We need an electric thruster to push a small autonomous survey vehicle. Our customers lose dives to shaft leaks and to weed round the propeller, so I want a unit that goes to 1,500 m with no oil to top up and no seal to renew between dives. If the propeller jams, the drive has to survive without anyone opening it. It must give 137 N ahead and 88 N astern from 900 W at 100 V DC, in water from -5 to 40 °C, for 3,000 running hours. It should be sealed to IP68.

The vehicle is fixed. It holds the thruster in a 53 mm split clamp, 100 mm long. From the connector's tip to the tail there is 350 mm, and the blades have a clear circle of 170 mm. Keep it under 3 kg in air. The harness ends in an eight-way wet-mate micro plug, 5 A a contact, for a bulkhead half with a 7/16-20 UNF stud. It also brings 12 V at up to 250 mA for the electronics and an RS-485 pair for commands and speed feedback. Fuse and precharge are in the vehicle. The motor driver is not, so it goes inside your unit.

We'll build 350 a year. I'd like parts and labour to stay under 2,000 euros each. We are a small underwater-motor workshop: we wind motors by hand, and there is about 30,000 euros for dedicated tooling in total, so spend it where it saves the most work.

# The design

**What 1,500 m does to a shaft**

Sea pressure at 1,500 m is 1,025 × 9.81 × 1,500 = 15.1 MPa. A 10 mm shaft through the wall would be pushed inward by 15.1 × 78.5 = 1,185 N, nearly nine times the thrust, and its seal would rub all day. Filling the motor with oil balances the pressure but brings back the topping up. So no shaft crosses the wall. A magnet rotor turns in a closed titanium can and pulls a second magnet ring round outside it. If the propeller jams at speed, the momentum of the motor makes the magnets slip. If weed drags it slowly to a stop, the motor stalls at its current limit, below the slip torque.

The can's wall decides the coupling. With a 30 mm bore and 33 mm outside, the inner skin bears 2 × 15.1 × 33² / (33² − 30²) = 174 MPa, against 275 MPa yield for grade 2. A 1 mm wall would bear 249 MPa, too near yield. A 3 mm wall adds 1.5 mm to the magnet gap, and the field of eight poles fades roughly as exp(−4 × 1.5 / 16) = 0.69. I estimate slip at 5.2 N m, so that would leave 3.6 N m, under the 4.3 N m peak. The wall stays at 1.5 mm, with 3.9 mm from magnet to magnet.

Aluminium conducts about fourteen times better than titanium, so the estimated 25 W of eddy loss would become some 350 W. Titanium is also light and needs no coating in seawater. I turn can, rear bulkhead and tail spindle from one bar, which leaves no weld in the pressure wall. The spindle side is cut while the piece is solid, and the thin wall is bored last.

**Thrust from a small circle**

The blade circle allows 170 mm and I take 152 mm, leaving 9 mm a side. Ideal power for 137 N is 137^1.5 / √(2 × 1,025 × 0.0181) = 263 W. At 2,000 r/min and 3 N m the propeller gets 628 W, so it must reach 42 % of ideal, which is credible for an open propeller. A 100 mm one would need 64 %, which leaves little in hand.

It has three blades with a pitch of 130 mm. I cast it in 316. Milling each one from a solid disc throws away most of the metal and hours of machine time, while a wax mould is a good use of the tooling money. Bore, keyway and threads are cut afterwards.

**Getting 3 N m out of a 47 mm bore**

A 45 mm stator with a 40 mm stack gives about 0.55 N m. Direct drive would need 40 × 3 / 0.55 = 218 mm of stack. That is 178 mm more, while dropping the gears gives back only some 30 mm, so it breaks the 350 mm limit. The motor runs at 12,000 r/min through one 6:1 planetary stage: 0.55 × 6 = 3.3 N m, less losses, gives the 3 N m.

The gears are module 0.4: a sun of 15 teeth, three planets of 30 and a fixed ring of 75. When the coupling slips, the sun carries 5.2 / 6 = 0.87 N m, or 96 N at each planet. Tooth bending is then 96 / (9.8 × 0.4 × 0.3) = 82 MPa, easy for hardened steel, so the magnets do protect the gears. The sun is hobbed on the motor shaft, which saves a joint. The planets run on bought needle bearings and hardened pins at 9 mm radius. The stage is packed with grease behind rubber-sealed ball bearings.

The motor has six slots and four poles. At 0.064 N m/A it makes 80 V of back-EMF at full speed. With resistance and inductance I estimate 95 V of the 100. Six coils of 26 turns suit hand winding. At 80 sheets a motor we need 28,000 laminations a year, so the other large tool is a progressive die. The stack is bonded into a turned aluminium frame, and the end shields register in that frame, so bearing spacing doesn't depend on sheet thickness.

**Bearings that live in the sea**

The wet rotor runs on two water-lubricated bushes, with the propeller between them. Behind the can it would overhang, and its 19 mm hub would add length. Large ceramic ball bearings would eat into the 2,000 euros, so I use turned bushes of marine phenolic laminate on hard-chromed 316 sleeves. Nothing slides on titanium.

Thrust ahead goes through the rear bush's flange into the spindle sleeve, the can and the housing, never into the gears. The flange has about 350 mm² of land between its water grooves: 137 / 350 = 0.39 MPa. It may wear by 0.9 mm before the rotor's 1 mm running gap is used up. A separate laminate washer takes the thrust astern.

The outer magnets sit in a nickel-plated steel back iron, potted between a thin 316 liner and the 316 rotor shell. Two O-rings close that chamber. A 2 mm key turns the propeller. At slip it carries 5.2 / 0.0244 = 213 N on 0.7 × 8 mm, about 38 MPa. Collar and tail cone are turned acetal.

**Heat and the driver**

Of 900 W, 691 W reaches the motor shaft, so 209 W must leave through the tube. Frame, shields and heat sink clear the bore by only 0.1 mm, over 77 mm of length and, less the cut-outs, about 11,000 mm². Air at 0.03 W/(m K) then passes 3.3 W/K, a rise of about 63 K. A gap of 0.5 mm would make that over 300 K.

The driver is three 45 mm boards stacked on posts. Six 200 V MOSFETs press through a soft pad onto the heat sink. Link capacitors and wire loops use the hollow of the dome. Three Hall latches time the motor and give the speed signal. The connector's eight contacts go two to each pole, two to the 12 V supply and two to RS-485. The stator's phase and thermistor leads pass through an open side bay, so they are plugged in by hand in plain view. The Hall wires have their own sleeved window.

**Closing the hull**

The tube is 53 mm outside and 47 mm inside, turned from titanium tube: 2 × 15.1 × 53² / (53² − 47²) = 141 MPa. Threaded ends would twist the connector's leads and could gall, so dome and can have plain spigots with two O-rings each. Radial M2.5 set screws hold them, four in front and six behind, on the wet side of the seals.

Everything builds forward from the can: gear stage, ring gear and rear shield, then stator, rotor with front shield, heat sink and boards. The tube slides over, the last plugs go in and the dome closes it. The wet rotor goes on last, under a lock nut and a cap nut. Bushes and sleeves are changed from outside without opening the hull.

**Check against the brief**

- No topping up, no seal to renew between dives: met. The hull holds air, not oil, and all seven O-rings are static.
- Length: met, 314 mm of 350 over contacts and cap nut.
- Clamp: met, 53 mm, with 125 mm plain between the screw holes for its 100 mm.
- Blade circle: met, 152 mm of 170.
- Mass: about 2.4 kg estimated, to be weighed.
- Depth and IP68: to be tested. Tube and can wall bear 141 and 174 MPa of 275. A long, round can wall buckles near 2 × 105,000 / (1 − 0.34²) × (1.5 / 31.5)³ = 26 MPa, but ovality lowers that, so the drawing must limit it. The inside corner at the can's flat end is the hardest-worked place, at an estimated 190 MPa, so every housing gets a pressure test.
- Thrust, both ways: to be tested.
- 900 W at 100 V: to be tested. The contacts carry 4.5 A each of their 5 A, and a 10 A peak uses all of it, if each pair shares evenly. If measurement shows otherwise, the peak must come down.
- Harness: met by the connector, with its 7/16-20 UNF stud and eight contacts. The 12 V draw and the RS-485 link are to be tested.
- Jammed propeller: to be tested. Estimated slip is 1.7 times running torque. The controller's cut-off for stall and slip is still to be worked out.
- Weed: to be tested. The blade tips sweep back 32°, but the model has no guard or cutter yet. If weed wraps the hub, it needs one.
- -5 to 40 °C: to be tested, and my main worry. In 40 °C water the metal round the motor may pass 100 °C, and the heat sink is bolted to it. The 100 mm clamp also covers most of the tube there, so it has to carry heat into the water. I must ask the buyer what it is made of, then work out winding and capacitor temperatures. If they are too high, the 0.1 mm gap needs a heat-conducting filler.
- 3,000 h: to be tested, for the grease and the bush flange above all. The connector's brass body can corrode against titanium, so it must be ordered in titanium.
- Cost and tooling: not costed. Parts, labour and both large tools need prices before release. The cast propeller, stamped laminations, laminate bushes and catalogue bearings are meant to keep the cost down.

Two more points stay open. The bushes need water, so the thruster mustn't be run dry on the bench, and its manual must say so. The link capacitors are rated for 4.7 A of ripple against 4.5 A expected, which is a thin margin. The ripple has to be measured, and the motor's current limit lowered if it is over.

design.py (build123d, millimetres) builds the pieces and their assembly, and ends with product, the parts list, where each made piece names the folder of its shop programs. Its other words: bodies: what moves as one, the first standing still; joins: how the copies of a body hold; joints: a tree, each at 0 in the pose drawn; couples: gears, screws, belts and cables; cables: drawn only; order: each copy with the way it comes from, and how far; show: about six seconds of the product at work; stands: false if it is held, hung or bolted down; mounted: what a wall, door or bench holds; planet: wheels on a carrier; part_of: the larger machine; carries: the load of its use; yearly: how many are made in a year; spec: the ratings, loads, sizes and flows of such a product; drives: what moves each axis; tolerances: datums, sizes and fits that matter, by piece. Part 1 of 3:

FILE: design.py
"""AUV thruster, 900 W: brushless motor, 6:1 planetary stage and magnetic coupling to an open 152 mm propeller.

Every round piece is built along its own z, which points to the tail. The pieces of the driver are built looking in from the nose.
Names that end in _AT are stations along y, measured from the tips of the connector's contacts.
"""

import math

from build123d import *


# Outside
AXIS_HEIGHT = 73
HOUSING_D = 53
NOSE_AT, NOSE_D, NOSE_R = 36, 36, 3
DOME_L, DOME_STRAIGHT = 24, 3
TUBE_L = 135
BULKHEAD_L, FLARE_L, FLARE_D = 12.5, 6, 54.5
COLLAR_D, COLLAR_L = 55, 23
COLLAR_LIP, COLLAR_GROOVE_W, COLLAR_GROOVE_D = 4, 1.2, 53.5
RING_L, RING_GAP = 11, 1  # bright ring of the rotor shell, and its running gap to the collar
HUB_D, HUB_L = 52, 19
CONE_D, CONE_STRAIGHT, CONE_END_D, CONE_END_R, CONE_L = 54, 3, 39.5, 3, 34
SEAM = 0.2  # edge break at each seam
TUBE_AT = NOSE_AT + DOME_L
BULKHEAD_AT = TUBE_AT + TUBE_L
COLLAR_AT = BULKHEAD_AT + BULKHEAD_L
HUB_AT = COLLAR_AT + COLLAR_L + RING_GAP + RING_L
CONE_AT = HUB_AT + HUB_L
TAIL_AT = CONE_AT + CONE_L

# Propeller: left-handed, constant pitch, flat face and arched back
PROPELLER_D, BLADES, PITCH = 152, 3, 130
BLADE_EDGE_R, BLADE_ROOT_R = 0.6, 1.2
BLADE_SECTIONS = [  # radius, skew angle, mid-chord from the hub's front face, chord, thickness
    (22, 0, 9.2, 20, 4.4),
    (30, 2.5, 9, 22.5, 3.8),
    (38, 6, 9.2, 25, 3.3),
    (46, 10, 10, 26, 2.9),
    (54, 15, 11.5, 26, 2.5),
    (62, 20.5, 13.2, 24.5, 2.1),
    (68, 25.3, 14.7, 21, 1.8),
    (72, 28.7, 15.7, 16.5, 1.6),
    (74.6, 31, 16.4, 10, 1.5),
    (PROPELLER_D / 2, 32.2, 16.8, 3.5, 1.4),
]
PROPELLER_ANGLE = 79.5

# Radial set screws, ISO 4026 M2.5, whose tips stand in blind pockets
SET_SCREW_D, SET_SCREW_L, HUB_SCREW_L, SET_SCREW_SINK_D, POCKET_D = 2.5, 4, 3, 2.8, 2.8
SET_SCREW_FROM_SEAM, SET_SCREW_ANGLE = 3.5, 45
DOME_SCREWS, CAN_SCREWS, HUB_SCREW_ANGLE, COLLAR_SCREW_ANGLE = 4, 6, -12, 71
JOINT_POCKET_R, HUB_POCKET_R, COLLAR_POCKET_R = 22.4, 22.9, 23.4  # floors of the pockets
COLLAR_POCKETS = 6  # the collar is screwed home, and its screw locks it in the nearest pocket

# Wet-mate micro bulkhead connector, 8 contacts, with a 7/16-20 UNF stud
CONTACTS, CONTACT_CIRCLE_R, CONTACT_D, CONTACT_L = 8, 4.3, 1.6, 5.5
CONTACT_SLEEVE_D, CONTACT_SLEEVE_L = 2.9, 10
INSERT_D, INSERT_L = 15.5, 4
LOCKING_THREAD_D, LOCKING_THREAD_L = 18, 10
CONNECTOR_AF, CONNECTOR_CORNERS_D, CONNECTOR_ANGLE = 19, 21, 10
STUD_D, STUD_PITCH, STUD_L, STUD_BORE = 11.11, 1.27, 12.7, 7
FACE_SEAL_BORE = 12

# Fits and small screws
PLAY = 0.05  # a spigot is this much under its bore, H8/f7
GLUE = 0.06  # on the diameter of a bonded seat
MAGNET_GLUE = 0.2  # on the diameter over the magnets, for their scatter and that of a drawn sleeve
JOURNAL_PRESS = 0.005  # a journal is this much over its ball bearing's bore, k5
LEAD_IN = 0.3
ROOM = 0.2  # between faces that must not touch
M2, M2_5, M3, M5 = 2, 2.5, 3, 5
PITCHES = {M2: 0.4, M2_5: 0.45, M3: 0.5, M5: 0.8}  # ISO 261 coarse
CLEARANCE = {M2: 2.2, M2_5: 2.7, M3: 3.4}  # ISO 273
HEAD_D = {M2: 4, M2_5: 4.5, M3: 5.5}

# Housing joints, each with two O-rings 44 x 1.5, squeezed 22 %, on the dry side of the screws
BORE, SPIGOT_L, DOME_SPIGOT_L = 47, 16, 15
SPIGOT_D = BORE - PLAY
SEAL_BORE, SEAL_CORD, SEAL_GROOVE_W, SEAL_GROOVE_DEPTH = 44, 1.5, 2.1, 1.15
SEALS_FROM_SEAM = (8.5, 12)
MOUTH_D, MOUTH_L, SEAL_LEAD_L = 47.7, 5.2, 1.2  # the O-rings pass the screw holes unsqueezed, then a 16 degree lead-in
DOME_WALL, DOME_BORE, DOME_INSIDE_R = 12, 38, 4

# Ball bearings: bore, outside, width. All have rubber seals (2RS), which keep the grease in the gear stage
MOTOR_BEARING, CARRIER_BEARING, PILOT_BEARING = (8, 19, 6), (10, 22, 6), (5, 11, 5)  # 698, 6900 and 685

# Magnetic coupling: 8 poles of N42SH on each rotor, slips near 5.2 N m, 1.7 times the running torque, as the overload limit
COUPLING_POLES, COUPLING_L = 8, 45
CORE_D, CORE_AF, INNER_MAGNET_W, INNER_SLEEVE_D, SLEEVE_WALL = 23, 20.5, 7.5, 29, 0.5
CORE_NOSE_D, CORE_COLLAR_L = 15, 1.5
MAGNET_PLAY, RUN_OUT_L = 0.1, 3.5  # flat-bottomed magnets lie between the lips of milled seats, which run out in a groove
OUTER_MAGNET_ARC, IRON_SEAT_ARC, IRON_BORE, IRON_RIB_BORE, IRON_L = 40, 40.5, 40.2, 38.8, 47  # ribs space the outer magnets

# Wet rotor: the magnets are potted between back iron and liner, and two O-rings, squeezed 25 %, shut their chamber
LINER_BORE, LINER_D, LINER_FLANGE_L, LINER_PILOT_L, SHELL_BORE = 34, 35.6, 9, 5, 44
POTTING_L = 46
CHAMBER_SEAL_BORES, CHAMBER_CORD, CHAMBER_GROOVE_W, CHAMBER_GROOVE_DEPTH = (42, 35), 1, 1.4, 0.75
CHAMBER_LEAD = 0.4  # a side, over SEAL_LEAD_L
SHELL_NOSE_L, SHELL_FLOOR_T, SHELL_END_D, SHELL_BOSS_D, SHELL_BOSS_L = 16, 4, 38, 20, 4.5
HUB_BORE, HUB_SEAT_D, HUB_SEAT_L = 47, 48, 12  # the step lets the propeller on one way round only
HUB_KEY_W, HUB_KEY_L, HUB_KEY_ANGLE = 2, 10, 48  # DIN 6885 A 2 x 2 x 10, between two blades; 38 MPa when the coupling slips
HUB_KEYWAY_W, HUB_KEYWAY_R = HUB_KEY_W + PLAY, 25.1  # a sliding fit, D10
CONE_SCREWS, CONE_SCREW_R, CONE_SCREW_L, CONE_SCREW_SINK, CONE_SCREW_BORE = 3, 15, 6, 3.5, 6.5  # counterbores to DIN 974-1 for M3
FLUSH_HOLE_D, FLUSH_R, FLUSH_ANGLE = 3, 15, 60  # water leaves the bushes between the cone's screws
SHELL_AT = HUB_AT - RING_L - SHELL_NOSE_L
COUPLING_AT = SHELL_AT + LINER_FLANGE_L
COUPLING_END_AT, IRON_END_AT = COUPLING_AT + COUPLING_L, COUPLING_AT + IRON_L
LINER_END_AT = IRON_END_AT + LINER_PILOT_L
CHAMBER_SEALS_AT = (SHELL_AT + 4, IRON_END_AT + 2.2)

# Wet bearings: bushes of graphite-filled marine laminate run on hard-chromed sleeves, and both are service parts.
# The rear bush's flange takes the thrust ahead at 0.4 MPa and 2 m/s, and may wear by 0.9; a loose washer takes the thrust astern.
FRONT_BUSH, REAR_BUSH = (36, 40, 7), (10, 14, 11.5)  # bore, outside, length
FRONT_PLAY, REAR_PLAY, BUSH_PRESS = 0.2, 0.2, 0.06  # the play leaves room for chrome, for the closing of the pressed bushes and for swelling
FRONT_MOUTH, REAR_MOUTH, JOURNAL_LEAD = 0.6, 1, 0.5  # chamfers that catch a rotor which is offered askew
FRONT_SEAT_D, FRONT_SLEEVE_L, SPINDLE_D = 33.5, 7.5, 7
THRUST_D, THRUST_FLANGE_T, THRUST_COLLAR_T = 26, 3, 1.5
BUSH_GROOVES, BUSH_GROOVE_D, FRONT_GROOVE_DEPTH, REAR_GROOVE_DEPTH = 3, 3, 0.4, 0.8  # water ways along the bores
GALLERY_D, GALLERY_L = 38, 1  # the front water ways open into it, and it into the gap round the can
THRUST_WASHER, END_FLOAT = (10.3, 18, 3), 0.3
FACE_GROOVE_W, FLANGE_GROOVE_DEPTH, WASHER_GROOVE_DEPTH = 2, 1.2, 0.8  # water ways across the thrust faces

# Can: rear bulkhead, pressure wall of the coupling and spindle, in one piece.
GEAR_BORE, GEAR_BORE_L = 41, 20
CAN_BORE, CAN_D, CAN_END_WALL, CAN_FLOOR_R = 30, 33, 6.5, 3  # the stiff end and its round corner keep the thin wall from bending at depth
COLLAR_THREAD_D, COLLAR_THREAD_PITCH, COLLAR_THREAD_L = 50, 1, 7  # M50 x 1
COLLAR_RELIEF_D, COLLAR_RELIEF_W, COLLAR_BORE = 48.4, 2.5, 50.4
CAN_NOSE_D, CAN_NOSE_L, PILOT_SEAT_L = 18, 1.5, 5.8
SPINDLE_THREAD_L, SPINDLE_RELIEF_D, SPINDLE_RELIEF_W = 12.5, 3.9, 1.5  # the nuts are tightened to 1.5 N m, 126 MPa in the relief
SLEEVE_PROUD = 0.5  # past the spindle's shoulder, so that the nuts clamp the sleeve
TAIL_WASHER, NUT_AF, LOCK_NUT_H = (5.5, 18, 2), 8, 4.7  # ISO 7094 and ISO 4032 M5
CAP_NUT_D, CAP_NUT_H, CAP_NUT_HEX_H, CAP_NUT_THREAD_L = 7.6, 10, 4, 6  # DIN 1587 M5
CAN_AT = BULKHEAD_AT - SPIGOT_L
FRONT_SLEEVE_AT = COLLAR_AT + COLLAR_THREAD_L
CAN_FLOOR_AT = COUPLING_END_AT + 3.5
CAN_NOSE_AT = CAN_FLOOR_AT + CAN_END_WALL + CAN_NOSE_L
REAR_BUSH_AT = CAN_NOSE_AT + THRUST_COLLAR_T
SHELL_FLOOR_AT = REAR_BUSH_AT + THRUST_FLANGE_T
SHELL_END_AT = SHELL_FLOOR_AT + SHELL_FLOOR_T
BOSS_END_AT = SHELL_END_AT + SHELL_BOSS_L
TAIL_WASHER_AT = BOSS_END_AT + END_FLOAT + THRUST_WASHER[2]
SPINDLE_SHOULDER_AT = TAIL_WASHER_AT - SLEEVE_PROUD

# Planetary stage, 6:1, packed for life with 3 g of synthetic EP gear grease, NLGI 1
MODULE, SUN_TEETH, PLANET_TEETH, PLANETS = 0.4, 15, 30, 3
SHIFT, BACKLASH = 0.3, 0.04
RING_TEETH = SUN_TEETH + 2 * PLANET_TEETH
RATIO = 1 + RING_TEETH / SUN_TEETH
PLANET_R = MODULE * (SUN_TEETH + PLANET_TEETH) / 2
RING_W, PLANET_W, SUN_W = 11, 9.8, 10.2
CENTRE_D = 2  # 60 degree centre holes, to hob and grind between
SUN_NECK_D = 5  # the sun is cut on the motor shaft, and the hob runs out over this neck
NEEDLE_BEARING, NEEDLE_D, NEEDLES, NEEDLE_CUP_WALL = (4, 8, 8), 1.5, 8, 0.5  # HK0408
PLANET_PIN_D, PLANET_PIN_L, PLANET_PIN_EDGE, PLANET_SHIM = 4, 19.8, 0.6, (4.05, 10, 0.5)
PIN_VENT_D, PIN_FLOOR_D, PIN_FLOOR_L = 2, 3.8, 0.5  # the pins are pressed to the floors of their holes, where the reamer stops short
PIN_POSITION = 0.012  # the zone for each pin hole, in carrier and cheek alike, so that the cheek goes on all three pins at once
PLANET_ROOM_D = 13.4  # between these rooms the cheek has posts, which land on the carrier and leave the planets 0.2 of end float
TOOTH_RELIEF_D, TOOTH_RELIEF_L = 31.5, 0.8  # in the standing faces beside the planets' teeth
PRESS = 0.02  # the holes for pins and needle bearings are this much under size
CARRIER_D, CARRIER_T, CARRIER_HUB_D, CHEEK_T, CHEEK_BORE = 26, 7, 12.5, 3, 10
GEAR_FLANGE_T, GEAR_RECESS_D, GEAR_RECESS_L, GEAR_LIP_D, GEAR_LIP_T = 3, 27, 8, 19.5, 1.5
GEAR_SCREWS, GEAR_SCREW_R, GEAR_SCREW_ANGLE, GEAR_SCREW_L = 3, 18, 30, 25
GEAR_THREAD_L, GEAR_DRILL_L = 4.6, 6
DOWEL_D, DOWEL_L, DOWEL_ANGLE, DOWEL_IN_CAN, DOWEL_HOLE_D = 2.5, 10, 90, 3, 2.6
CIRCLIP_T, CIRCLIP_GROOVE_W, SHAFT_GROOVE_D, BORE_GROOVE_D = 1, 1.1, 9.6, 23  # DIN 471 10 x 1 and DIN 472 22 x 1
KEY_W, KEY_L, KEY_IN_SHAFT, KEY_IN_HUB = 3, 16, 1.8, 1.4  # DIN 6885 A 3 x 3 x 16
CORE_SEAT_D, PILOT_SHOULDER_D, PILOT_SHOULDER_L = 9.97, 6.6, 1.5
PIN_HOLE_L = PLANET_PIN_L - CHEEK_T - RING_W
CARRIER_AT = CAN_AT + GEAR_BORE_L - GEAR_FLANGE_T
RING_AT = CARRIER_AT - RING_W
CARRIER_BEARING_AT, KEY_AT = CARRIER_AT + 12.5, COUPLING_AT + 11
CARRIER_CLIP_AT = CARRIER_BEARING_AT + 2 * CARRIER_BEARING[2]
CORE_AT = CARRIER_CLIP_AT + CIRCLIP_GROOVE_W

# Motor: 6 slots, 4 poles, 26 turns a coil, 0.064 N m/A; 0.55 N m at 12,000 r/min takes 9 A and 95 of the 100 V
LAMINATIONS, LAMINATION_T = 80, 0.5  # stacked to length, a sheet more or less; the frame, not the stack, spaces the bearings
STACK_L = LAMINATIONS * LAMINATION_T
FRAME_D, FRAME_BORE, FRAME_L, FRAME_LIP_BORE, FRAME_LIP_L = 46.8, 45, 47, 44.4, 3  # frame, shields and heat sink clear the tube by 0.1
SHIELD_SPIGOT_L, SHIELD_PLAY = 2.5, 0.03
LAMINATION_D = FRAME_BORE - GLUE
SLOTS, STATOR_BORE, SHOE_D, SLOT_D, TOOTH_W, SLOT_MOUTH, SLOT_R = 6, 24, 26.2, 36, 6, 2, 0.4
COIL_INSIDE_D, COIL_OUTSIDE_D, COIL_ARC, END_TURN_L = 26.6, 35.4, 58, 5.5
MOTOR_POLES, MOTOR_MAGNET_W, MOTOR_MAGNET_L = 4, 13, 48  # the magnets overhang toward the Hall sensors
ROTOR_CORE_D, ROTOR_CORE_AF, ROTOR_SLEEVE_D, ROTOR_COLLAR_L, MOTOR_SHOULDER_D = 21, 15, 23, 1.5, 11
TIE_SCREWS, TIE_R, TIE_ANGLE, TIE_L, TIE_SEAT = 3, 20.3, 90, 60, 11.5
TIE_THREAD_L, TIE_DRILL_L, HEAD_BORE = 7.5, 9, 5
SKIRT_BORE, FRONT_SKIRT_L, FRONT_SEAT_L, FRONT_SHIELD_L, FRONT_SHIELD_BORE = 36.6, 9.5, 7.5, 18.5, 14
REAR_SHIELD_L, REAR_SKIRT_L, REAR_LIP_D, REAR_LIP_T, CHEEK_ROOM_D, REAR_SCREW_SEAT = 17.5, 6.5, 16.5, 1.3, 28, 10
WAVE_WASHER, WAVE_WASHER_T = (15.3, 18.6, 1), 0.25
REAR_SHIELD_AT = RING_AT - REAR_SHIELD_L
FRAME_AT = REAR_SHIELD_AT + SHIELD_SPIGOT_L - FRAME_L
STATOR_END_AT = FRAME_AT + FRAME_L - FRAME_LIP_L
STATOR_AT = STATOR_END_AT - STACK_L
FRONT_SKIRT_AT = FRAME_AT + SHIELD_SPIGOT_L
HALL_BOARD_AT = FRONT_SKIRT_AT - FRONT_SKIRT_L
REAR_BEARING_AT = REAR_SHIELD_AT + REAR_SKIRT_L
SHAFT_AT = HALL_BOARD_AT - FRONT_SEAT_L + WAVE_WASHER[2]
MOTOR_MAGNET_AT = STATOR_END_AT - MOTOR_MAGNET_L
SUN_AT = RING_AT + (RING_W + PLANET_W) / 2 - SUN_W
HALL_BOARD_D, HALL_BOARD_BORE, HALL_BOARD_T, HALL_SENSOR_R = 35.4, 14, 1, 10
HALL_SCREWS, HALL_SCREW_R, HALL_SCREW_L = 2, 15, 5
THERMISTOR_D, THERMISTOR_T, THERMISTOR_R = 2.5, 1, 15

# Driver: three boards on posts over a heat sink; places and angles are as seen from the nose
SINK_T, SINK_PILOT_L, PEDESTAL_D = 5.5, 1, 22
SINK_SCREW_R, SINK_SCREW_L = 13.7, 10
BOARD_D, BOARD_T, BOARD_SCREW_L = 45, 1.6, 5
POSTS, POST_R, POST_ANGLE = 3, 19.5, 90
POST_H, POST_AF, POST_STUD_L, POST_THREAD_L = 6, 5, 5, 4.2
MOSFET, MOSFET_PITCH = (5, 6, 1), (5.9, 7.4)
THERMAL_PAD_D, THERMAL_PAD_T, THERMAL_PAD_SQUEEZE = 23, 1, 0.25
PHASE_PLACE, PHASE_PLUG, PHASE_SOCKET_H, PHASE_PIN_PITCH = (0, -14.6), (12, 5.2, 8), 10, 3.5  # MR30
# A bay through shield, Hall board and heat sink is open to the side: the stator's leads pass it with their plugs on, and are plugged in there
BAY_ANGLE, BAY_W, BAY_FLOOR_R, BAY_CORNER_R, BAY_L = 270, 15, 11.3, 3, 14
HALL_WAY_ANGLE, HALL_WINDOW_R, HALL_WINDOW, HALL_NOTCH = 30, 15, (10, 5), (10, 4.5)
HALL_SOCKET, THERMISTOR_SOCKET = (7, 4.3, 2.9), (4, 4.3, 2.9)  # JST SH, 5 and 2 ways, side entry
SENSOR_SOCKET_R, SENSOR_PLUG_L, THERMISTOR_NOTCH = 12.6, 1.5, (4, 3)
SUPPLY_PLACE, SUPPLY_SOCKET, SUPPLY_PLUG_H = (10.4, -7), (10.2, 5.2, 10), 6  # XT30
SIGNAL_PLACE, SIGNAL_SOCKET, SIGNAL_PLUG_H = (14.3, 3.6), (8.2, 4.2, 4.2), 3  # JST GH, 4 ways
PLUG_GRIP = 0.04
CAPACITOR_D, CAPACITOR_H, CAPACITOR_PLACES = 16, 25, [(-7.7, 5), (-1.2, -10.3)]  # 4.7 A of ripple together, against 4.5 at 9 A and half duty
LINK_PLACES, LINK_HOLE_D = [(-18, 6), (-18, 0)], 3.2  # the two wires of the DC link
LINK_LEAD_D, PLUG_LEAD_D, SUPPLY_PIN_PITCH = 1.6, 1.8, 5  # plated holes
STACKER, STACKER_HEADER_H = (9, 3.4), 1.6  # board-to-board connector, 2 x 7 at 1.27 mm
STACKER_PLACES = [(2.5, 13.3), (-8, 15.3)]  # under and over the control board
SUPPLY_WIRE_D, LINK_WIRE_D, PHASE_WIRE_D, SIGNAL_LEAD_D = 1.4, 1.8, 1.6, 2
COIL_WIRE_D, HALL_WIRE_D, THERMISTOR_LEAD_D, SENSOR_PLUG_PITCH, HALL_PAD_PITCH = 0.8, 0.8, 0.5, 1, 1.27
CABLE_SLEEVE_L, CABLE_SLEEVE_WALL = 13, 0.5
SUPPLY_LOOP_PLACE, SIGNAL_LOOP_PLACE, SERVICE_LOOP_R = (9.5, 3), (9, 6), 5.8  # beside the capacitors
SINK_H = SINK_T + POST_H - MOSFET[2] - THERMAL_PAD_T + THERMAL_PAD_SQUEEZE
STUD_END_AT = NOSE_AT + STUD_L
FRONT_SHIELD_AT = FRONT_SKIRT_AT - FRONT_SHIELD_L
POWER_BOARD_AT, CONTROL_BOARD_AT, ISOLATION_BOARD_AT = (FRONT_SHIELD_AT - SINK_T - POST_H - k * (POST_H + BOARD_T) for k in range(3))

UP, DOWN = (Align.CENTER, Align.CENTER, Align.MIN), (Align.CENTER, Align.CENTER, Align.MAX)
TURNED_OVER = Rot(0, 180, 0)


def C(size=LEAD_IN):
    """A chamfer on a corner of a section."""
    return chamfer, size


def R(size):
    """A radius on a corner of a section."""
    return fillet, size


def corner_near(sketch, x, y):
    return min(sketch.vertices(), key=lambda v: math.hypot(v.X - x, v.Y - y))


def section(*corners):
    """The half section of a turned piece. Each corner is (diameter, z), with C() or R() if it is broken."""
    with BuildSketch(Plane.XZ) as half:
        Polygon(*[(d / 2, z) for d, z, *_ in corners], align=None)
        for d, z, *broken in corners:
            for operation, size in broken:
                operation(corner_near(half, d / 2, z), size)
    return half.sketch


def ring_section(bore, outside, length, start=0, edge=0):
    broken = [C(edge)] if edge else []
    return section((bore, start, *broken), (outside, start, *broken), (outside, start + length, *broken), (bore, start + length, *broken))


def sector(inside_d, outside_d, arc):
    """A part of a ring, about +x."""
    with BuildSketch() as shape:
        Polygon((0, 0), polar(outside_d, -arc / 2), polar(outside_d, arc / 2), align=None)
        Circle(outside_d / 2, mode=Mode.INTERSECT)
        Circle(inside_d / 2, mode=Mode.SUBTRACT)
    return shape.sketch


def polar(radius, angle):
    return radius * math.cos(math.radians(angle)), radius * math.sin(math.radians(angle))


def angles(count, first=0):
    return [first + 360 / count * k for k in range(count)]


def circle(radius, count, first=0):
    return [polar(radius, angle) for angle in angles(count, first)]


def radial(radius, z, count, first):
    """Places round the axis whose z points outward."""
    return [Rot(0, 0, angle) * Pos(radius, 0, z) * Rot(0, 90, 0) for angle in angles(count, first)]


def tangential(radius, angle):
    """A place whose x runs along the circle and whose y points to the axis."""
    return Rot(0, 0, angle + 90) * Pos(0, -radius)


def tooth_points(teeth, shift, thinner, root_r, tip_r):
    """For each 20 degree involute tooth, the first on +x: root, middle and tip of one flank, then tip, middle and root of the other."""
    pitch_r, pressure = MODULE * teeth / 2, math.radians(20)
    base_r = pitch_r * math.cos(pressure)
    at_pitch = (MODULE * (math.pi / 2 + 2 * shift * math.tan(pressure)) - thinner) / (2 * pitch_r)

    def half_angle(r):
        roll = math.acos(min(base_r / r, 1))
        return math.degrees(at_pitch + math.tan(pressure) - pressure - math.tan(roll) + roll)

    radii = (root_r, (root_r + tip_r) / 2, tip_r)
    return [[polar(r, a - half_angle(r)) for r in radii] + [polar(r, a + half_angle(r)) for r in radii[::-1]] for a in angles(teeth)]


def toothed(points):
    with BuildSketch() as wheel:
        with BuildLine():
            for tooth, following in zip(points, points[1:] + points[:1]):
                ThreePointArc(*tooth[:3])
                Line(tooth[2], tooth[3])
                ThreePointArc(*tooth[3:])
                Line(tooth[5], following[0])
        make_face()
    return wheel.sketch


def tip_d(teeth, shift):
    return MODULE * (teeth + 2 + 2 * shift)


def spur_outline(teeth, shift):
    tip_r = tip_d(teeth, shift) / 2
    return toothed(tooth_points(teeth, shift, BACKLASH, tip_r - 2.25 * MODULE, tip_r))


def ring_gaps():
    """The gaps between the ring gear's teeth are shaped like the teeth of a spur gear."""
    pitch_r = MODULE * RING_TEETH / 2
    return tooth_points(RING_TEETH, -SHIFT, -BACKLASH, pitch_r - MODULE * (1 + SHIFT), pitch_r + MODULE * (1.25 - SHIFT))


def seal_groove(middle):
    return ring_section(BORE - 2 * SEAL_GROOVE_DEPTH, HOUSING_D, SEAL_GROOVE_W, middle - SEAL_GROOVE_W / 2)


def chamber_groove(sealed_d, floor_d, middle):
    return ring_section(*sorted((sealed_d, floor_d)), CHAMBER_GROOVE_W, middle - CHAMBER_GROOVE_W / 2)


def magnet_seats(poles, across_flats, magnet_w):
    """What the cutter takes from a round core, seen along the axis."""
    with BuildSketch() as seats:
        with PolarLocations(across_flats / 2, poles):
            Rectangle(magnet_w, magnet_w + MAGNET_PLAY, align=(Align.MIN, Align.CENTER))
    return seats.sketch


def bay():
    with BuildSketch() as way:
        with Locations(tangential(BAY_FLOOR_R, BAY_ANGLE)):
            RectangleRounded(BAY_W, BORE / 2, BAY_CORNER_R, align=(Align.CENTER, Align.MAX))
    return way.sketch


# ---------------------------------------------------------------- Pressure housing


def make_dome():
    end = DOME_L + DOME_SPIGOT_L
    with BuildPart() as dome:
        with BuildSketch(Plane.XZ) as half:
            with BuildLine():
                shoulder = (HOUSING_D / 2, DOME_L - DOME_STRAIGHT)
                Polyline((NOSE_D / 2, 0), (0, 0), (0, DOME_L), (HOUSING_D / 2, DOME_L), shoulder)
                TangentArc(shoulder, (NOSE_D / 2, 0), tangent=(0, -1))
            make_face()
            fillet(corner_near(half, NOSE_D / 2, 0), NOSE_R)
            chamfer(corner_near(half, HOUSING_D / 2, DOME_L), SEAM)
        revolve(axis=Axis.Z)
        revolve(section((0, DOME_L), (SPIGOT_D, DOME_L), (SPIGOT_D, end, C(0.6)), (0, end)), Axis.Z)
        hollow = section((0, 0), (STUD_D, 0), (STUD_D, DOME_WALL), (DOME_BORE, DOME_WALL, R(DOME_INSIDE_R)), (DOME_BORE, end), (0, end))
        revolve(hollow, Axis.Z, mode=Mode.SUBTRACT)
        chamfer(dome.faces().sort_by(Axis.Z)[-1].inner_wires()[0].edges(), 0.5)
        for seal in SEALS_FROM_SEAM:
            revolve(seal_groove(DOME_L + seal), Axis.Z, mode=Mode.SUBTRACT)
        with Locations(*radial(JOINT_POCKET_R, DOME_L + SET_SCREW_FROM_SEAM, DOME_SCREWS, SET_SCREW_ANGLE)):
            Cylinder(POCKET_D / 2, SET_SCREW_L, align=UP, mode=Mode.SUBTRACT)
    return dome.part


def tube_screws(radius):
    return radial(radius, SET_SCREW_FROM_SEAM, DOME_SCREWS, SET_SCREW_ANGLE) + radial(radius, TUBE_L - SET_SCREW_FROM_SEAM, CAN_SCREWS, SET_SCREW_ANGLE)


def make_tube():
    with BuildPart() as tube:
        wall = section(
            (BORE, MOUTH_L + SEAL_LEAD_L), (MOUTH_D, MOUTH_L), (MOUTH_D, 0, C()), (HOUSING_D, 0, C(SEAM)),
            (HOUSING_D, TUBE_L, C(SEAM)), (MOUTH_D, TUBE_L, C()), (MOUTH_D, TUBE_L - MOUTH_L), (BORE, TUBE_L - MOUTH_L - SEAL_LEAD_L))
        revolve(wall, Axis.Z)
        with Locations(*tube_screws(HOUSING_D / 2)):
            CounterSinkHole(SET_SCREW_D / 2, SET_SCREW_SINK_D / 2, SET_SCREW_L, 90)
    return tube.part


def make_can():
    collar = SPIGOT_L + BULKHEAD_L
    seat = FRONT_SLEEVE_AT - CAN_AT
    wall = seat + FRONT_SLEEVE_L
    floor, nose, shoulder = CAN_FLOOR_AT - CAN_AT, CAN_NOSE_AT - CAN_AT, SPINDLE_SHOULDER_AT - CAN_AT
    spindle_d, tip = SPINDLE_D - PLAY, shoulder + SPINDLE_THREAD_L
    with BuildPart() as can:
        body = section(
            (GEAR_BORE, 0, C()), (SPIGOT_D, 0, C(0.6)), (SPIGOT_D, SPIGOT_L),
            (HOUSING_D, SPIGOT_L, C(SEAM)), (HOUSING_D, collar - FLARE_L), (FLARE_D, collar),
            (COLLAR_THREAD_D, collar), (COLLAR_THREAD_D, seat, C(0.7)), (FRONT_SEAT_D - GLUE, seat, R(0.3)), (FRONT_SEAT_D - GLUE, wall), (CAN_D, wall + 1),
            (CAN_D, floor + CAN_END_WALL, R(1.5)), (CAN_NOSE_D, floor + CAN_END_WALL, R(1)), (CAN_NOSE_D, nose, C()),
            (spindle_d, nose, R(0.3)), (spindle_d, shoulder, C()), (M5, shoulder), (M5, tip, C(0.6)), (0, tip),
            (0, floor + PILOT_SEAT_L), (PILOT_BEARING[1], floor + PILOT_SEAT_L), (PILOT_BEARING[1], floor, C()),
            (CAN_BORE, floor, R(CAN_FLOOR_R)), (CAN_BORE, GEAR_BORE_L, C()), (GEAR_BORE, GEAR_BORE_L))
        revolve(body, Axis.Z)
        for seal in SEALS_FROM_SEAM:
            revolve(seal_groove(SPIGOT_L - seal), Axis.Z, mode=Mode.SUBTRACT)
        revolve(ring_section(COLLAR_RELIEF_D, FLARE_D, COLLAR_RELIEF_W, collar), Axis.Z, mode=Mode.SUBTRACT)
        revolve(ring_section(SPINDLE_RELIEF_D, spindle_d, SPINDLE_RELIEF_W, shoulder), Axis.Z, mode=Mode.SUBTRACT)
        with Locations(*radial(JOINT_POCKET_R, SPIGOT_L - SET_SCREW_FROM_SEAM, CAN_SCREWS, SET_SCREW_ANGLE)):
            Cylinder(POCKET_D / 2, SET_SCREW_L, align=UP, mode=Mode.SUBTRACT)
        with Locations(*radial(COLLAR_POCKET_R, collar + SET_SCREW_FROM_SEAM, COLLAR_POCKETS, COLLAR_SCREW_ANGLE)):
            Cylinder(POCKET_D / 2, SET_SCREW_L, align=UP, mode=Mode.SUBTRACT)
        with Locations((0, 0, GEAR_BORE_L)):
            with PolarLocations(GEAR_SCREW_R, GEAR_SCREWS, GEAR_SCREW_ANGLE):
                Cylinder(M2_5 / 2, GEAR_DRILL_L, align=UP, mode=Mode.SUBTRACT)
            with Locations(polar(GEAR_SCREW_R, DOWEL_ANGLE)):
                Cylinder(DOWEL_HOLE_D / 2, DOWEL_IN_CAN + 1, align=UP, mode=Mode.SUBTRACT)
    return can.part


def make_front_sleeve():
    outside = FRONT_BUSH[0] - FRONT_PLAY
    with BuildPart() as sleeve:
        body = section((FRONT_SEAT_D, 0, C()), (outside, 0, C(SEAM)), (outside, FRONT_SLEEVE_L, C(JOURNAL_LEAD)), (FRONT_SEAT_D, FRONT_SLEEVE_L, C(SEAM)))
        revolve(body, Axis.Z)
    return sleeve.part


def make_spindle_sleeve():
    outside, end = REAR_BUSH[0] - REAR_PLAY, TAIL_WASHER_AT - CAN_NOSE_AT
    with BuildPart() as sleeve:
        body = section(
            (SPINDLE_D, 0, C()), (THRUST_D, 0, C(SEAM)), (THRUST_D, THRUST_COLLAR_T, C(SEAM)), (outside, THRUST_COLLAR_T, R(0.5)),
            (outside, end, C(JOURNAL_LEAD)), (SPINDLE_D, end, C(SEAM)))
        revolve(body, Axis.Z)
    return sleeve.part


def collar_screw(radius):
    return radial(radius, SET_SCREW_FROM_SEAM, 1, COLLAR_SCREW_ANGLE)[0]


def make_collar():
    with BuildPart() as collar:
        body = section(
            (COLLAR_THREAD_D, 0), (COLLAR_D, 0, C()), (COLLAR_D, COLLAR_L, R(1)),
            (COLLAR_BORE, COLLAR_L, C()), (COLLAR_BORE, COLLAR_THREAD_L), (COLLAR_THREAD_D, COLLAR_THREAD_L))
        revolve(body, Axis.Z)
        revolve(ring_section(COLLAR_GROOVE_D, COLLAR_D + 1, COLLAR_GROOVE_W, COLLAR_LIP), Axis.Z, mode=Mode.SUBTRACT)
        with Locations(collar_screw(COLLAR_D / 2)):
            Hole(SET_SCREW_D / 2, SET_SCREW_L)
    return collar.part


# ---------------------------------------------------------------- Propeller and outer rotor


def blade_place(radius, skew, middle):
    """The place of a blade section: x along the chord to the leading edge, y toward the flat face."""
    pitch_angle = math.degrees(math.atan(PITCH / (2 * math.pi * radius)))
    return Rot(0, 0, -skew) * Pos(radius, 0, middle) * Rot(-pitch_angle, 0, 0) * Plane.YZ.location


def make_blade():
    with BuildPart() as blade:
        for radius, skew, middle, chord, thickness in BLADE_SECTIONS:
            flat, rise = chord / 2 - BLADE_EDGE_R, thickness - BLADE_EDGE_R
            back_r = (flat**2 + rise**2 - BLADE_EDGE_R**2) / (2 * (rise - BLADE_EDGE_R))  # tangent to both edges
            x = flat * back_r / (back_r - BLADE_EDGE_R)
            y = back_r - rise - math.sqrt(back_r**2 - x**2)
            with BuildSketch(Plane(blade_place(radius, skew, middle))):
                with BuildLine():
                    Line((-flat, BLADE_EDGE_R), (flat, BLADE_EDGE_R))
                    ThreePointArc((flat, BLADE_EDGE_R), (chord / 2, 0), (x, y))
                    ThreePointArc((x, y), (0, -rise), (-x, y))
                    ThreePointArc((-x, y), (-chord / 2, 0), (-flat, BLADE_EDGE_R))
                make_face()
        loft()
    return blade.part


def bladed_boss(start, end):
    """The blades on a solid boss, blended in at their roots."""
    blade = make_blade()
    with BuildPart() as boss:
        with Locations((0, 0, start)):
            Cylinder(HUB_D / 2, end - start, rotation=(0, 0, 180 / BLADES), align=UP)
        with PolarLocations(0, BLADES):
            add(blade)
        roots = [e for e in boss.edges().filter_by(GeomType.BSPLINE) if abs(math.hypot(e.center().X, e.center().Y) - HUB_D / 2) < 0.01]
        fillet(roots, BLADE_ROOT_R)
    return boss.part


def hub_screws(radius, start=0):
    return radial(radius, start + SET_SCREW_FROM_SEAM, BLADES, HUB_SCREW_ANGLE)


def hub_key(start=0):
    """The middle of the keyseat's floor."""
    return radial(HUB_POCKET_R, start + HUB_SEAT_L / 2, 1, HUB_KEY_ANGLE)[0]


def make_propeller():
    with BuildPart() as propeller:
        add(bladed_boss(0, HUB_L))
        Cylinder(HUB_BORE / 2, HUB_L, align=UP, mode=Mode.SUBTRACT)
        Cylinder(HUB_SEAT_D / 2, HUB_SEAT_L + ROOM, align=UP, mode=Mode.SUBTRACT)
        bores = propeller.edges().filter_by(GeomType.CIRCLE).filter_by(lambda e: e.is_closed and e.radius < HUB_D / 2 - 1).group_by(Axis.Z)
        chamfer(bores[0] + bores[-1], LEAD_IN)
        Box(HUB_KEYWAY_R, HUB_KEYWAY_W, HUB_L, rotation=(0, 0, HUB_KEY_ANGLE), align=(Align.MIN, Align.CENTER, Align.MIN), mode=Mode.SUBTRACT)
        with Locations(*hub_screws(HUB_D / 2)):
            Hole(SET_SCREW_D / 2, SET_SCREW_L)
    return propeller.part


def make_rotor_shell():
    body_d, seat_d, pilot_d = HUB_BORE - PLAY, HUB_SEAT_D - PLAY, LINER_D + PLAY
    hub, chamber, liner, floor, end, boss = (station - SHELL_AT for station in (HUB_AT, IRON_END_AT, LINER_END_AT + ROOM, SHELL_FLOOR_AT, SHELL_END_AT, BOSS_END_AT))
    with BuildPart() as shell:
        body = section(
            (SHELL_BORE + 2 * CHAMBER_LEAD, 0), (body_d, 0, C()), (body_d, hub - RING_L), (HUB_D, hub - RING_L, C()), (HUB_D, hub, C(SEAM)),
            (seat_d, hub), (seat_d, hub + HUB_SEAT_L, C()), (body_d, hub + HUB_SEAT_L), (body_d, chamber),
            (SHELL_END_D, end), (SHELL_BOSS_D, end), (SHELL_BOSS_D, boss, C()), (REAR_BUSH[1], boss, C()), (REAR_BUSH[1], floor, C(JOURNAL_LEAD)),
            (LINER_BORE, floor, R(0.3)), (LINER_BORE, liner), (pilot_d, liner), (pilot_d, chamber, C()), (SHELL_BORE, chamber), (SHELL_BORE, SEAL_LEAD_L))
        revolve(body, Axis.Z)
        revolve(chamber_groove(LINER_D, LINER_D + 2 * CHAMBER_GROOVE_DEPTH, CHAMBER_SEALS_AT[1] - SHELL_AT), Axis.Z, mode=Mode.SUBTRACT)
        with Locations(*hub_screws(HUB_POCKET_R, hub)):
            Cylinder(POCKET_D / 2, SET_SCREW_L, align=UP, mode=Mode.SUBTRACT)
        with BuildSketch(Plane(hub_key(hub))):
            SlotOverall(HUB_KEY_L, HUB_KEY_W)
        extrude(amount=HUB_KEY_W, mode=Mode.SUBTRACT)
        with Locations((0, 0, floor)):
            with PolarLocations(CONE_SCREW_R, CONE_SCREWS):
                Cylinder(M3 / 2, SHELL_FLOOR_T, align=UP, mode=Mode.SUBTRACT)
            with PolarLocations(FLUSH_R, CONE_SCREWS, FLUSH_ANGLE):
                Cylinder(FLUSH_HOLE_D / 2, SHELL_FLOOR_T, align=UP, mode=Mode.SUBTRACT)
    return shell.part


def make_liner():
    flange_d, end = SHELL_BORE - PLAY, LINER_END_AT - SHELL_AT
    _, seat_d, seat_l = FRONT_BUSH
    with BuildPart() as liner:
        body = section(
            (seat_d, 0, C()), (flange_d, 0, C(SEAM)), (flange_d, LINER_FLANGE_L, C()), (LINER_D, LINER_FLANGE_L),
            (LINER_D, end - SEAL_LEAD_L), (LINER_D - 2 * CHAMBER_LEAD, end), (LINER_BORE, end),
            (LINER_BORE, seat_l + GALLERY_L, C()), (GALLERY_D, seat_l + GALLERY_L), (GALLERY_D, seat_l), (seat_d, seat_l))
        revolve(body, Axis.Z)
        revolve(chamber_groove(SHELL_BORE, SHELL_BORE - 2 * CHAMBER_GROOVE_DEPTH, CHAMBER_SEALS_AT[0] - SHELL_AT), Axis.Z, mode=Mode.SUBTRACT)
    return liner.part


def iron_hollow():
    with BuildSketch() as hollow:
        Circle(IRON_RIB_BORE / 2)
        with PolarLocations(0, COUPLING_POLES):
            add(sector(LINER_D, IRON_BORE, IRON_SEAT_ARC))
    return hollow.sketch


def make_back_iron():
    with BuildPart() as iron:
        revolve(ring_section(IRON_RIB_BORE, SHELL_BORE - GLUE, IRON_L, edge=LEAD_IN), Axis.Z)
        extrude(iron_hollow(), IRON_L, dir=(0, 0, 1), mode=Mode.SUBTRACT)
    return iron.part


def water_ways(bore, depth):
    return PolarLocations((bore - BUSH_GROOVE_D) / 2 + depth, BUSH_GROOVES)


def make_front_bush():
    bore, seat_d, length = FRONT_BUSH
    outside = seat_d + BUSH_PRESS
    with BuildPart() as bush:
        revolve(section((bore, 0, C(FRONT_MOUTH)), (outside, 0, C()), (outside, length, C()), (bore, length, C())), Axis.Z)
        with water_ways(bore, FRONT_GROOVE_DEPTH):
            Cylinder(BUSH_GROOVE_D / 2, length, align=UP, mode=Mode.SUBTRACT)
    return bush.part


def make_rear_bush():
    bore, seat_d, length = REAR_BUSH
    outside = seat_d + BUSH_PRESS
    with BuildPart() as bush:
        body = section(
            (bore, 0, C(REAR_MOUTH)), (THRUST_D, 0, C()), (THRUST_D, THRUST_FLANGE_T, C()), (outside, THRUST_FLANGE_T, R(0.3)),
            (outside, length, C(0.5)), (bore, length, C()))
        revolve(body, Axis.Z)
        with water_ways(bore, REAR_GROOVE_DEPTH):
            Cylinder(BUSH_GROOVE_D / 2, length, align=UP, mode=Mode.SUBTRACT)
        with PolarLocations(THRUST_D / 2, BUSH_GROOVES):
            Box(THRUST_D, FACE_GROOVE_W, 2 * FLANGE_GROOVE_DEPTH, mode=Mode.SUBTRACT)
    return bush.part


def make_thrust_washer():
    _, outside, thickness = THRUST_WASHER
    with BuildPart() as washer:
        revolve(ring_section(*THRUST_WASHER, edge=LEAD_IN), Axis.Z)
        for face, first in ((0, 180 / BUSH_GROOVES), (thickness, 0)):
            with Locations((0, 0, face)), PolarLocations(outside / 2, BUSH_GROOVES, first):
                Box(outside, FACE_GROOVE_W, 2 * WASHER_GROOVE_DEPTH, mode=Mode.SUBTRACT)
    return washer.part


def make_tail_cone():
    taper, floor = IRON_END_AT - CONE_AT, SHELL_END_AT - CONE_AT
    with BuildPart() as cone:
        body = section(
            (HUB_BORE + ROOM, 0, C()), (CONE_D, 0, C()), (CONE_D, CONE_STRAIGHT, R(10)), (CONE_END_D, CONE_L, R(CONE_END_R)),
            (SHELL_BOSS_D + ROOM, CONE_L, C()), (SHELL_BOSS_D + ROOM, floor, C()), (SHELL_END_D + 2 * ROOM, floor), (HUB_BORE + ROOM, taper + 2 * ROOM))
        revolve(body, Axis.Z)
        with Locations((0, 0, CONE_L)):
            with PolarLocations(CONE_SCREW_R, CONE_SCREWS):
                CounterBoreHole(CLEARANCE[M3] / 2, CONE_SCREW_BORE / 2, CONE_SCREW_SINK, CONE_L - floor)
            with PolarLocations(FLUSH_R, CONE_SCREWS, FLUSH_ANGLE):
                Hole(FLUSH_HOLE_D / 2, CONE_L - floor)
    return cone.part


# ---------------------------------------------------------------- Inner rotor and planetary stage


def make_rotor_core():
    magnets, end, bore = COUPLING_AT - CORE_AT, COUPLING_END_AT - CORE_AT, CARRIER_BEARING[0]
    collar = magnets - CORE_COLLAR_L
    with BuildPart() as core:
        body = section(
            (bore, 0, C()), (CORE_NOSE_D, 0, C()), (CORE_NOSE_D, collar), (INNER_SLEEVE_D, collar, C()), (INNER_SLEEVE_D, magnets),
            (CORE_AF, magnets), (CORE_AF, magnets + RUN_OUT_L), (CORE_D, magnets + RUN_OUT_L), (CORE_D, end, C()), (bore, end, C()))
        revolve(body, Axis.Z)
        extrude(Pos(0, 0, end) * magnet_seats(COUPLING_POLES, CORE_AF, INNER_MAGNET_W), RUN_OUT_L - COUPLING_L, mode=Mode.SUBTRACT)
        Box(bore / 2 + KEY_IN_HUB, KEY_W, end, align=(Align.MIN, Align.CENTER, Align.MIN), mode=Mode.SUBTRACT)
    return core.part


def make_sleeve(outside, length):
    with BuildPart() as sleeve:
        revolve(ring_section(outside - 2 * SLEEVE_WALL, outside, length), Axis.Z)
    return sleeve.part


def make_coupling_sleeve():
    return make_sleeve(INNER_SLEEVE_D, COUPLING_L)


def make_carrier():
    seat_d, pilot_d = CARRIER_BEARING[0] + JOURNAL_PRESS, PILOT_BEARING[0] + JOURNAL_PRESS
    bearings, pilot = CARRIER_BEARING_AT - CARRIER_AT, CAN_FLOOR_AT - CARRIER_AT
    clips = (CARRIER_CLIP_AT - CARRIER_AT, COUPLING_END_AT - CARRIER_AT)
    step, end = pilot - PILOT_SHOULDER_L, pilot + PILOT_BEARING[2]
    with BuildPart() as carrier:
        body = section(
            (0, 0), (CARRIER_D, 0, C()), (CARRIER_D, CARRIER_T, C()), (CARRIER_HUB_D, CARRIER_T, R(0.5)), (CARRIER_HUB_D, bearings),
            (seat_d, bearings), (seat_d, clips[0] + CIRCLIP_GROOVE_W / 2), (CORE_SEAT_D, clips[0] + CIRCLIP_GROOVE_W / 2), (CORE_SEAT_D, step, C()),
            (PILOT_SHOULDER_D, step), (PILOT_SHOULDER_D, pilot), (pilot_d, pilot), (pilot_d, end, C()), (0, end))
        revolve(body, Axis.Z)
        for clip in clips:
            revolve(ring_section(SHAFT_GROOVE_D, CARRIER_HUB_D, CIRCLIP_GROOVE_W, clip), Axis.Z, mode=Mode.SUBTRACT)
        with PolarLocations(PLANET_R, PLANETS):
            Cylinder((PLANET_PIN_D - PRESS) / 2, PIN_HOLE_L - PIN_FLOOR_L, align=UP, mode=Mode.SUBTRACT)
            Cylinder(PIN_FLOOR_D / 2, PIN_HOLE_L, align=UP, mode=Mode.SUBTRACT)
            Cylinder(PIN_VENT_D / 2, CARRIER_T, align=UP, mode=Mode.SUBTRACT)
        with BuildSketch(Plane.YZ.offset(CARRIER_BEARING[0] / 2 - KEY_IN_SHAFT)):
            with Locations((0, KEY_AT - CARRIER_AT)):
                SlotOverall(KEY_L, KEY_W, rotation=90)
        extrude(amount=KEY_W, mode=Mode.SUBTRACT)
    return carrier.part


def make_carrier_cheek():
    with BuildPart() as cheek:
        revolve(ring_section(CHEEK_BORE, CARRIER_D, CHEEK_T + RING_W, edge=LEAD_IN), Axis.Z)
        with Locations((0, 0, CHEEK_T)), PolarLocations(PLANET_R, PLANETS):
            Cylinder(PLANET_ROOM_D / 2, RING_W, align=UP, mode=Mode.SUBTRACT)
        with PolarLocations(PLANET_R, PLANETS):
            Cylinder((PLANET_PIN_D - PRESS) / 2, CHEEK_T, align=UP, mode=Mode.SUBTRACT)
    return cheek.part


def make_planet():
    with BuildPart() as planet:
        extrude(spur_outline(PLANET_TEETH, -SHIFT), PLANET_W)
        Cylinder((NEEDLE_BEARING[1] - PRESS) / 2, PLANET_W, align=UP, mode=Mode.SUBTRACT)
        chamfer([e for e in planet.edges().filter_by(GeomType.CIRCLE) if e.is_closed], SEAM)
    return planet.part


def make_ring_gear():
    with BuildPart() as ring:
        revolve(section((0, 0), (GEAR_BORE - PLAY, 0, C()), (GEAR_BORE - PLAY, RING_W, C()), (0, RING_W)), Axis.Z)
        extrude(Rot(0, 0, 180 / RING_TEETH) * toothed(ring_gaps()), RING_W, mode=Mode.SUBTRACT)
        with PolarLocations(GEAR_SCREW_R, GEAR_SCREWS, GEAR_SCREW_ANGLE):
            Hole(CLEARANCE[M2_5] / 2)
        with Locations(polar(GEAR_SCREW_R, DOWEL_ANGLE)):
            Hole(DOWEL_HOLE_D / 2)
    return ring.part

def make_gear_housing():
    seat_d, lip = CARRIER_BEARING[1], CARRIER_CLIP_AT - CARRIER_AT
    end, flange_d = lip + GEAR_LIP_T, GEAR_BORE - 6 * PLAY
    with BuildPart() as housing:
        body = section(
            (GEAR_RECESS_D, TOOTH_RELIEF_L, C()), (TOOTH_RELIEF_D, TOOTH_RELIEF_L), (TOOTH_RELIEF_D, 0),
            (flange_d, 0, C()), (flange_d, GEAR_FLANGE_T, C()), (CAN_BORE - PLAY, GEAR_FLANGE_T),
            (CAN_BORE - PLAY, end, C(0.5)), (GEAR_LIP_D, end), (GEAR_LIP_D, lip), (seat_d, lip), (seat_d, GEAR_RECESS_L, C(0.5)), (GEAR_RECESS_D, GEAR_RECESS_L))
        revolve(body, Axis.Z)
        revolve(ring_section(GEAR_LIP_D, BORE_GROOVE_D, CIRCLIP_GROOVE_W, CARRIER_BEARING_AT - CARRIER_AT - CIRCLIP_GROOVE_W), Axis.Z, mode=Mode.SUBTRACT)
        with PolarLocations(GEAR_SCREW_R, GEAR_SCREWS, GEAR_SCREW_ANGLE):
            Hole(CLEARANCE[M2_5] / 2)
        with Locations(polar(GEAR_SCREW_R, DOWEL_ANGLE)):
            Hole((DOWEL_D - PRESS) / 2)
    return housing.part


# ---------------------------------------------------------------- Motor


def lamination_face():
    with BuildSketch() as slots:
        Circle(SLOT_D / 2)
        Circle(SHOE_D / 2, mode=Mode.SUBTRACT)
        with PolarLocations(SLOT_D / 2, SLOTS, TIE_ANGLE):
            Rectangle(SLOT_D / 2, TOOTH_W, mode=Mode.SUBTRACT)
        fillet(slots.vertices(), SLOT_R)
    with BuildSketch() as face:
        Circle(LAMINATION_D / 2)
        Circle(STATOR_BORE / 2, mode=Mode.SUBTRACT)
        add(slots.sketch, mode=Mode.SUBTRACT)
        with PolarLocations(SHOE_D / 2, SLOTS, TIE_ANGLE + 180 / SLOTS):
            Rectangle(TOOTH_W, SLOT_MOUTH, mode=Mode.SUBTRACT)
        with PolarLocations(TIE_R, TIE_SCREWS, TIE_ANGLE):
            Circle(CLEARANCE[M2_5] / 2, mode=Mode.SUBTRACT)
    return face.sketch


def make_lamination():
    with BuildPart() as lamination:
        extrude(lamination_face(), LAMINATION_T)
    return lamination.part


def make_motor_frame():
    lip = FRAME_L - FRAME_LIP_L
    with BuildPart() as frame:
        wall = section(
            (FRAME_BORE, 0, C()), (FRAME_D, 0, C(0.1)), (FRAME_D, FRAME_L, C(0.1)), (FRAME_LIP_BORE, FRAME_L, C()), (FRAME_LIP_BORE, lip), (FRAME_BORE, lip))
        revolve(wall, Axis.Z)
    return frame.part


def make_coil():
    """Its turns lie round the tooth on +x, over its slot liner."""
    with BuildPart() as coil:
        with BuildSketch(Plane.YZ):
            with Locations((0, STACK_L / 2)):
                RectangleRounded(COIL_OUTSIDE_D / 2, STACK_L + 2 * END_TURN_L, END_TURN_L)
                Rectangle(TOOTH_W + 0.1, STACK_L, mode=Mode.SUBTRACT)
        extrude(amount=SLOT_D / 2)
        extrude(sector(COIL_INSIDE_D, COIL_OUTSIDE_D, COIL_ARC), 2 * STACK_L, both=True, mode=Mode.INTERSECT)
    return coil.part


def make_motor_shaft():
    seat_d, seat_l = MOTOR_BEARING[0] + JOURNAL_PRESS, MOTOR_BEARING[2]
    core, collar, rear, sun = MOTOR_MAGNET_AT - SHAFT_AT, STATOR_END_AT - SHAFT_AT, REAR_BEARING_AT - SHAFT_AT, SUN_AT - SHAFT_AT
    with BuildPart() as shaft:
        body = section(
            (0, 0), (seat_d, 0, C()), (seat_d, seat_l), (MOTOR_SHOULDER_D, seat_l), (MOTOR_SHOULDER_D, core, R(0.5)), (ROTOR_CORE_D, core, C()),
            (ROTOR_CORE_D, collar - RUN_OUT_L), (ROTOR_CORE_AF, collar - RUN_OUT_L), (ROTOR_CORE_AF, collar),
            (ROTOR_SLEEVE_D, collar), (ROTOR_SLEEVE_D, collar + ROTOR_COLLAR_L, C()), (MOTOR_SHOULDER_D, collar + ROTOR_COLLAR_L, R(0.5)),
            (MOTOR_SHOULDER_D, rear), (seat_d, rear), (seat_d, rear + seat_l, C()), (SUN_NECK_D, rear + seat_l), (SUN_NECK_D, sun), (0, sun))
        revolve(body, Axis.Z)
        extrude(Pos(0, 0, core) * magnet_seats(MOTOR_POLES, ROTOR_CORE_AF, MOTOR_MAGNET_W), MOTOR_MAGNET_L - RUN_OUT_L, mode=Mode.SUBTRACT)
        extrude(Pos(0, 0, sun) * spur_outline(SUN_TEETH, SHIFT), SUN_W)
        with Locations((0, 0, sun + SUN_W), TURNED_OVER):
            Cone(0, CENTRE_D / 2, CENTRE_D * math.cos(math.radians(30)), align=DOWN, mode=Mode.SUBTRACT)
    return shaft.part


def make_motor_sleeve():
    return make_sleeve(ROTOR_SLEEVE_D, MOTOR_MAGNET_L)


def make_rear_shield():
    spigot_d, seat_d, seat_l = FRAME_LIP_BORE - SHIELD_PLAY, *MOTOR_BEARING[1:]
    step, end, lip = CAN_AT - ROOM - REAR_SHIELD_AT, REAR_SHIELD_L, REAR_SKIRT_L + seat_l
    with BuildPart() as shield:
        body = section(
            (SKIRT_BORE, 0), (spigot_d, 0, C()), (spigot_d, SHIELD_SPIGOT_L), (FRAME_D, SHIELD_SPIGOT_L, C(SEAM)), (FRAME_D, step, C()),
            (GEAR_BORE - PLAY, step), (GEAR_BORE - PLAY, end, C()), (TOOTH_RELIEF_D, end), (TOOTH_RELIEF_D, end - TOOTH_RELIEF_L),
            (CHEEK_ROOM_D, end - TOOTH_RELIEF_L, C()), (CHEEK_ROOM_D, lip + REAR_LIP_T), (REAR_LIP_D, lip + REAR_LIP_T), (REAR_LIP_D, lip),
            (seat_d, lip), (seat_d, REAR_SKIRT_L, C()), (SKIRT_BORE, REAR_SKIRT_L, R(0.5)))
        revolve(body, Axis.Z)
        with PolarLocations(GEAR_SCREW_R, GEAR_SCREWS, GEAR_SCREW_ANGLE):
            Hole(CLEARANCE[M2_5] / 2)
            Cylinder(HEAD_BORE / 2, REAR_SCREW_SEAT, align=UP, mode=Mode.SUBTRACT)
        with PolarLocations(TIE_R, TIE_SCREWS, TIE_ANGLE):
            Cylinder(M2_5 / 2, TIE_DRILL_L, align=UP, mode=Mode.SUBTRACT)
    return shield.part


def make_front_shield():
    spigot_d, seat_d, lip = FRAME_BORE - SHIELD_PLAY, MOTOR_BEARING[1], FRONT_SKIRT_L + FRONT_SEAT_L
    with BuildPart() as shield:
        body = section(
            (SKIRT_BORE, 0), (spigot_d, 0, C()), (spigot_d, SHIELD_SPIGOT_L), (FRAME_D, SHIELD_SPIGOT_L, C(SEAM)),
            (FRAME_D, FRONT_SHIELD_L, C()), (FRONT_SHIELD_BORE, FRONT_SHIELD_L, C()),
            (FRONT_SHIELD_BORE, lip), (seat_d, lip), (seat_d, FRONT_SKIRT_L, C()), (SKIRT_BORE, FRONT_SKIRT_L, R(0.5)))
        revolve(body, Axis.Z)
        with PolarLocations(TIE_R, TIE_SCREWS, TIE_ANGLE):
            Hole(CLEARANCE[M2_5] / 2)
        with BuildSketch(Plane.XY.offset(TIE_SEAT)):  # pockets for the screw heads, open to the rim
            with PolarLocations(TIE_R + HEAD_BORE / 2, TIE_SCREWS, TIE_ANGLE):
                SlotCenterToCenter(HEAD_BORE, HEAD_BORE)
        extrude(amount=FRONT_SHIELD_L, mode=Mode.SUBTRACT)
        with PolarLocations(SINK_SCREW_R, POSTS, POST_ANGLE):
            Hole(M2_5 / 2)
        with PolarLocations(HALL_SCREW_R, HALL_SCREWS):
            Hole(M2 / 2)
        with BuildSketch():
            with Locations(tangential(HALL_WINDOW_R, HALL_WAY_ANGLE)):
                SlotOverall(*HALL_WINDOW)
        extrude(amount=FRONT_SHIELD_L, mode=Mode.SUBTRACT)
        extrude(Pos(0, 0, FRONT_SHIELD_L) * bay(), -BAY_L, mode=Mode.SUBTRACT)
    return shield.part


def hall_board_face():
    with BuildSketch() as face:
        Circle(HALL_BOARD_D / 2)
        Circle(HALL_BOARD_BORE / 2, mode=Mode.SUBTRACT)
        add(bay(), mode=Mode.SUBTRACT)
        with PolarLocations(HALL_SCREW_R, HALL_SCREWS):
            Circle(CLEARANCE[M2] / 2, mode=Mode.SUBTRACT)
    return face.sketch


def make_hall_board():
    with BuildPart() as board:
        extrude(hall_board_face(), HALL_BOARD_T)
    return board.part


# ---------------------------------------------------------------- Driver


def make_heat_sink():
    pilot_d = FRONT_SHIELD_BORE - PLAY
    with BuildPart() as sink:
        body = section(
            (0, -SINK_PILOT_L), (pilot_d, -SINK_PILOT_L, C()), (pilot_d, 0), (FRAME_D, 0, C()), (FRAME_D, SINK_T, C(0.6)),
            (PEDESTAL_D, SINK_T), (PEDESTAL_D, SINK_H, C()), (0, SINK_H))
        revolve(body, Axis.Z)
        with PolarLocations(POST_R, POSTS, POST_ANGLE):
            Hole(M2_5 / 2)
        with PolarLocations(SINK_SCREW_R, POSTS, POST_ANGLE):
            Hole(CLEARANCE[M2_5] / 2)
        with BuildSketch():
            add(bay())
            with Locations(tangential(HALL_WINDOW_R, HALL_WAY_ANGLE)):
                SlotOverall(*HALL_WINDOW)
        extrude(amount=SINK_T, mode=Mode.SUBTRACT)
    return sink.part


def make_thermal_pad():
    with BuildPart() as pad:
        Cylinder(THERMAL_PAD_D / 2, THERMAL_PAD_T, align=UP)
    return pad.part
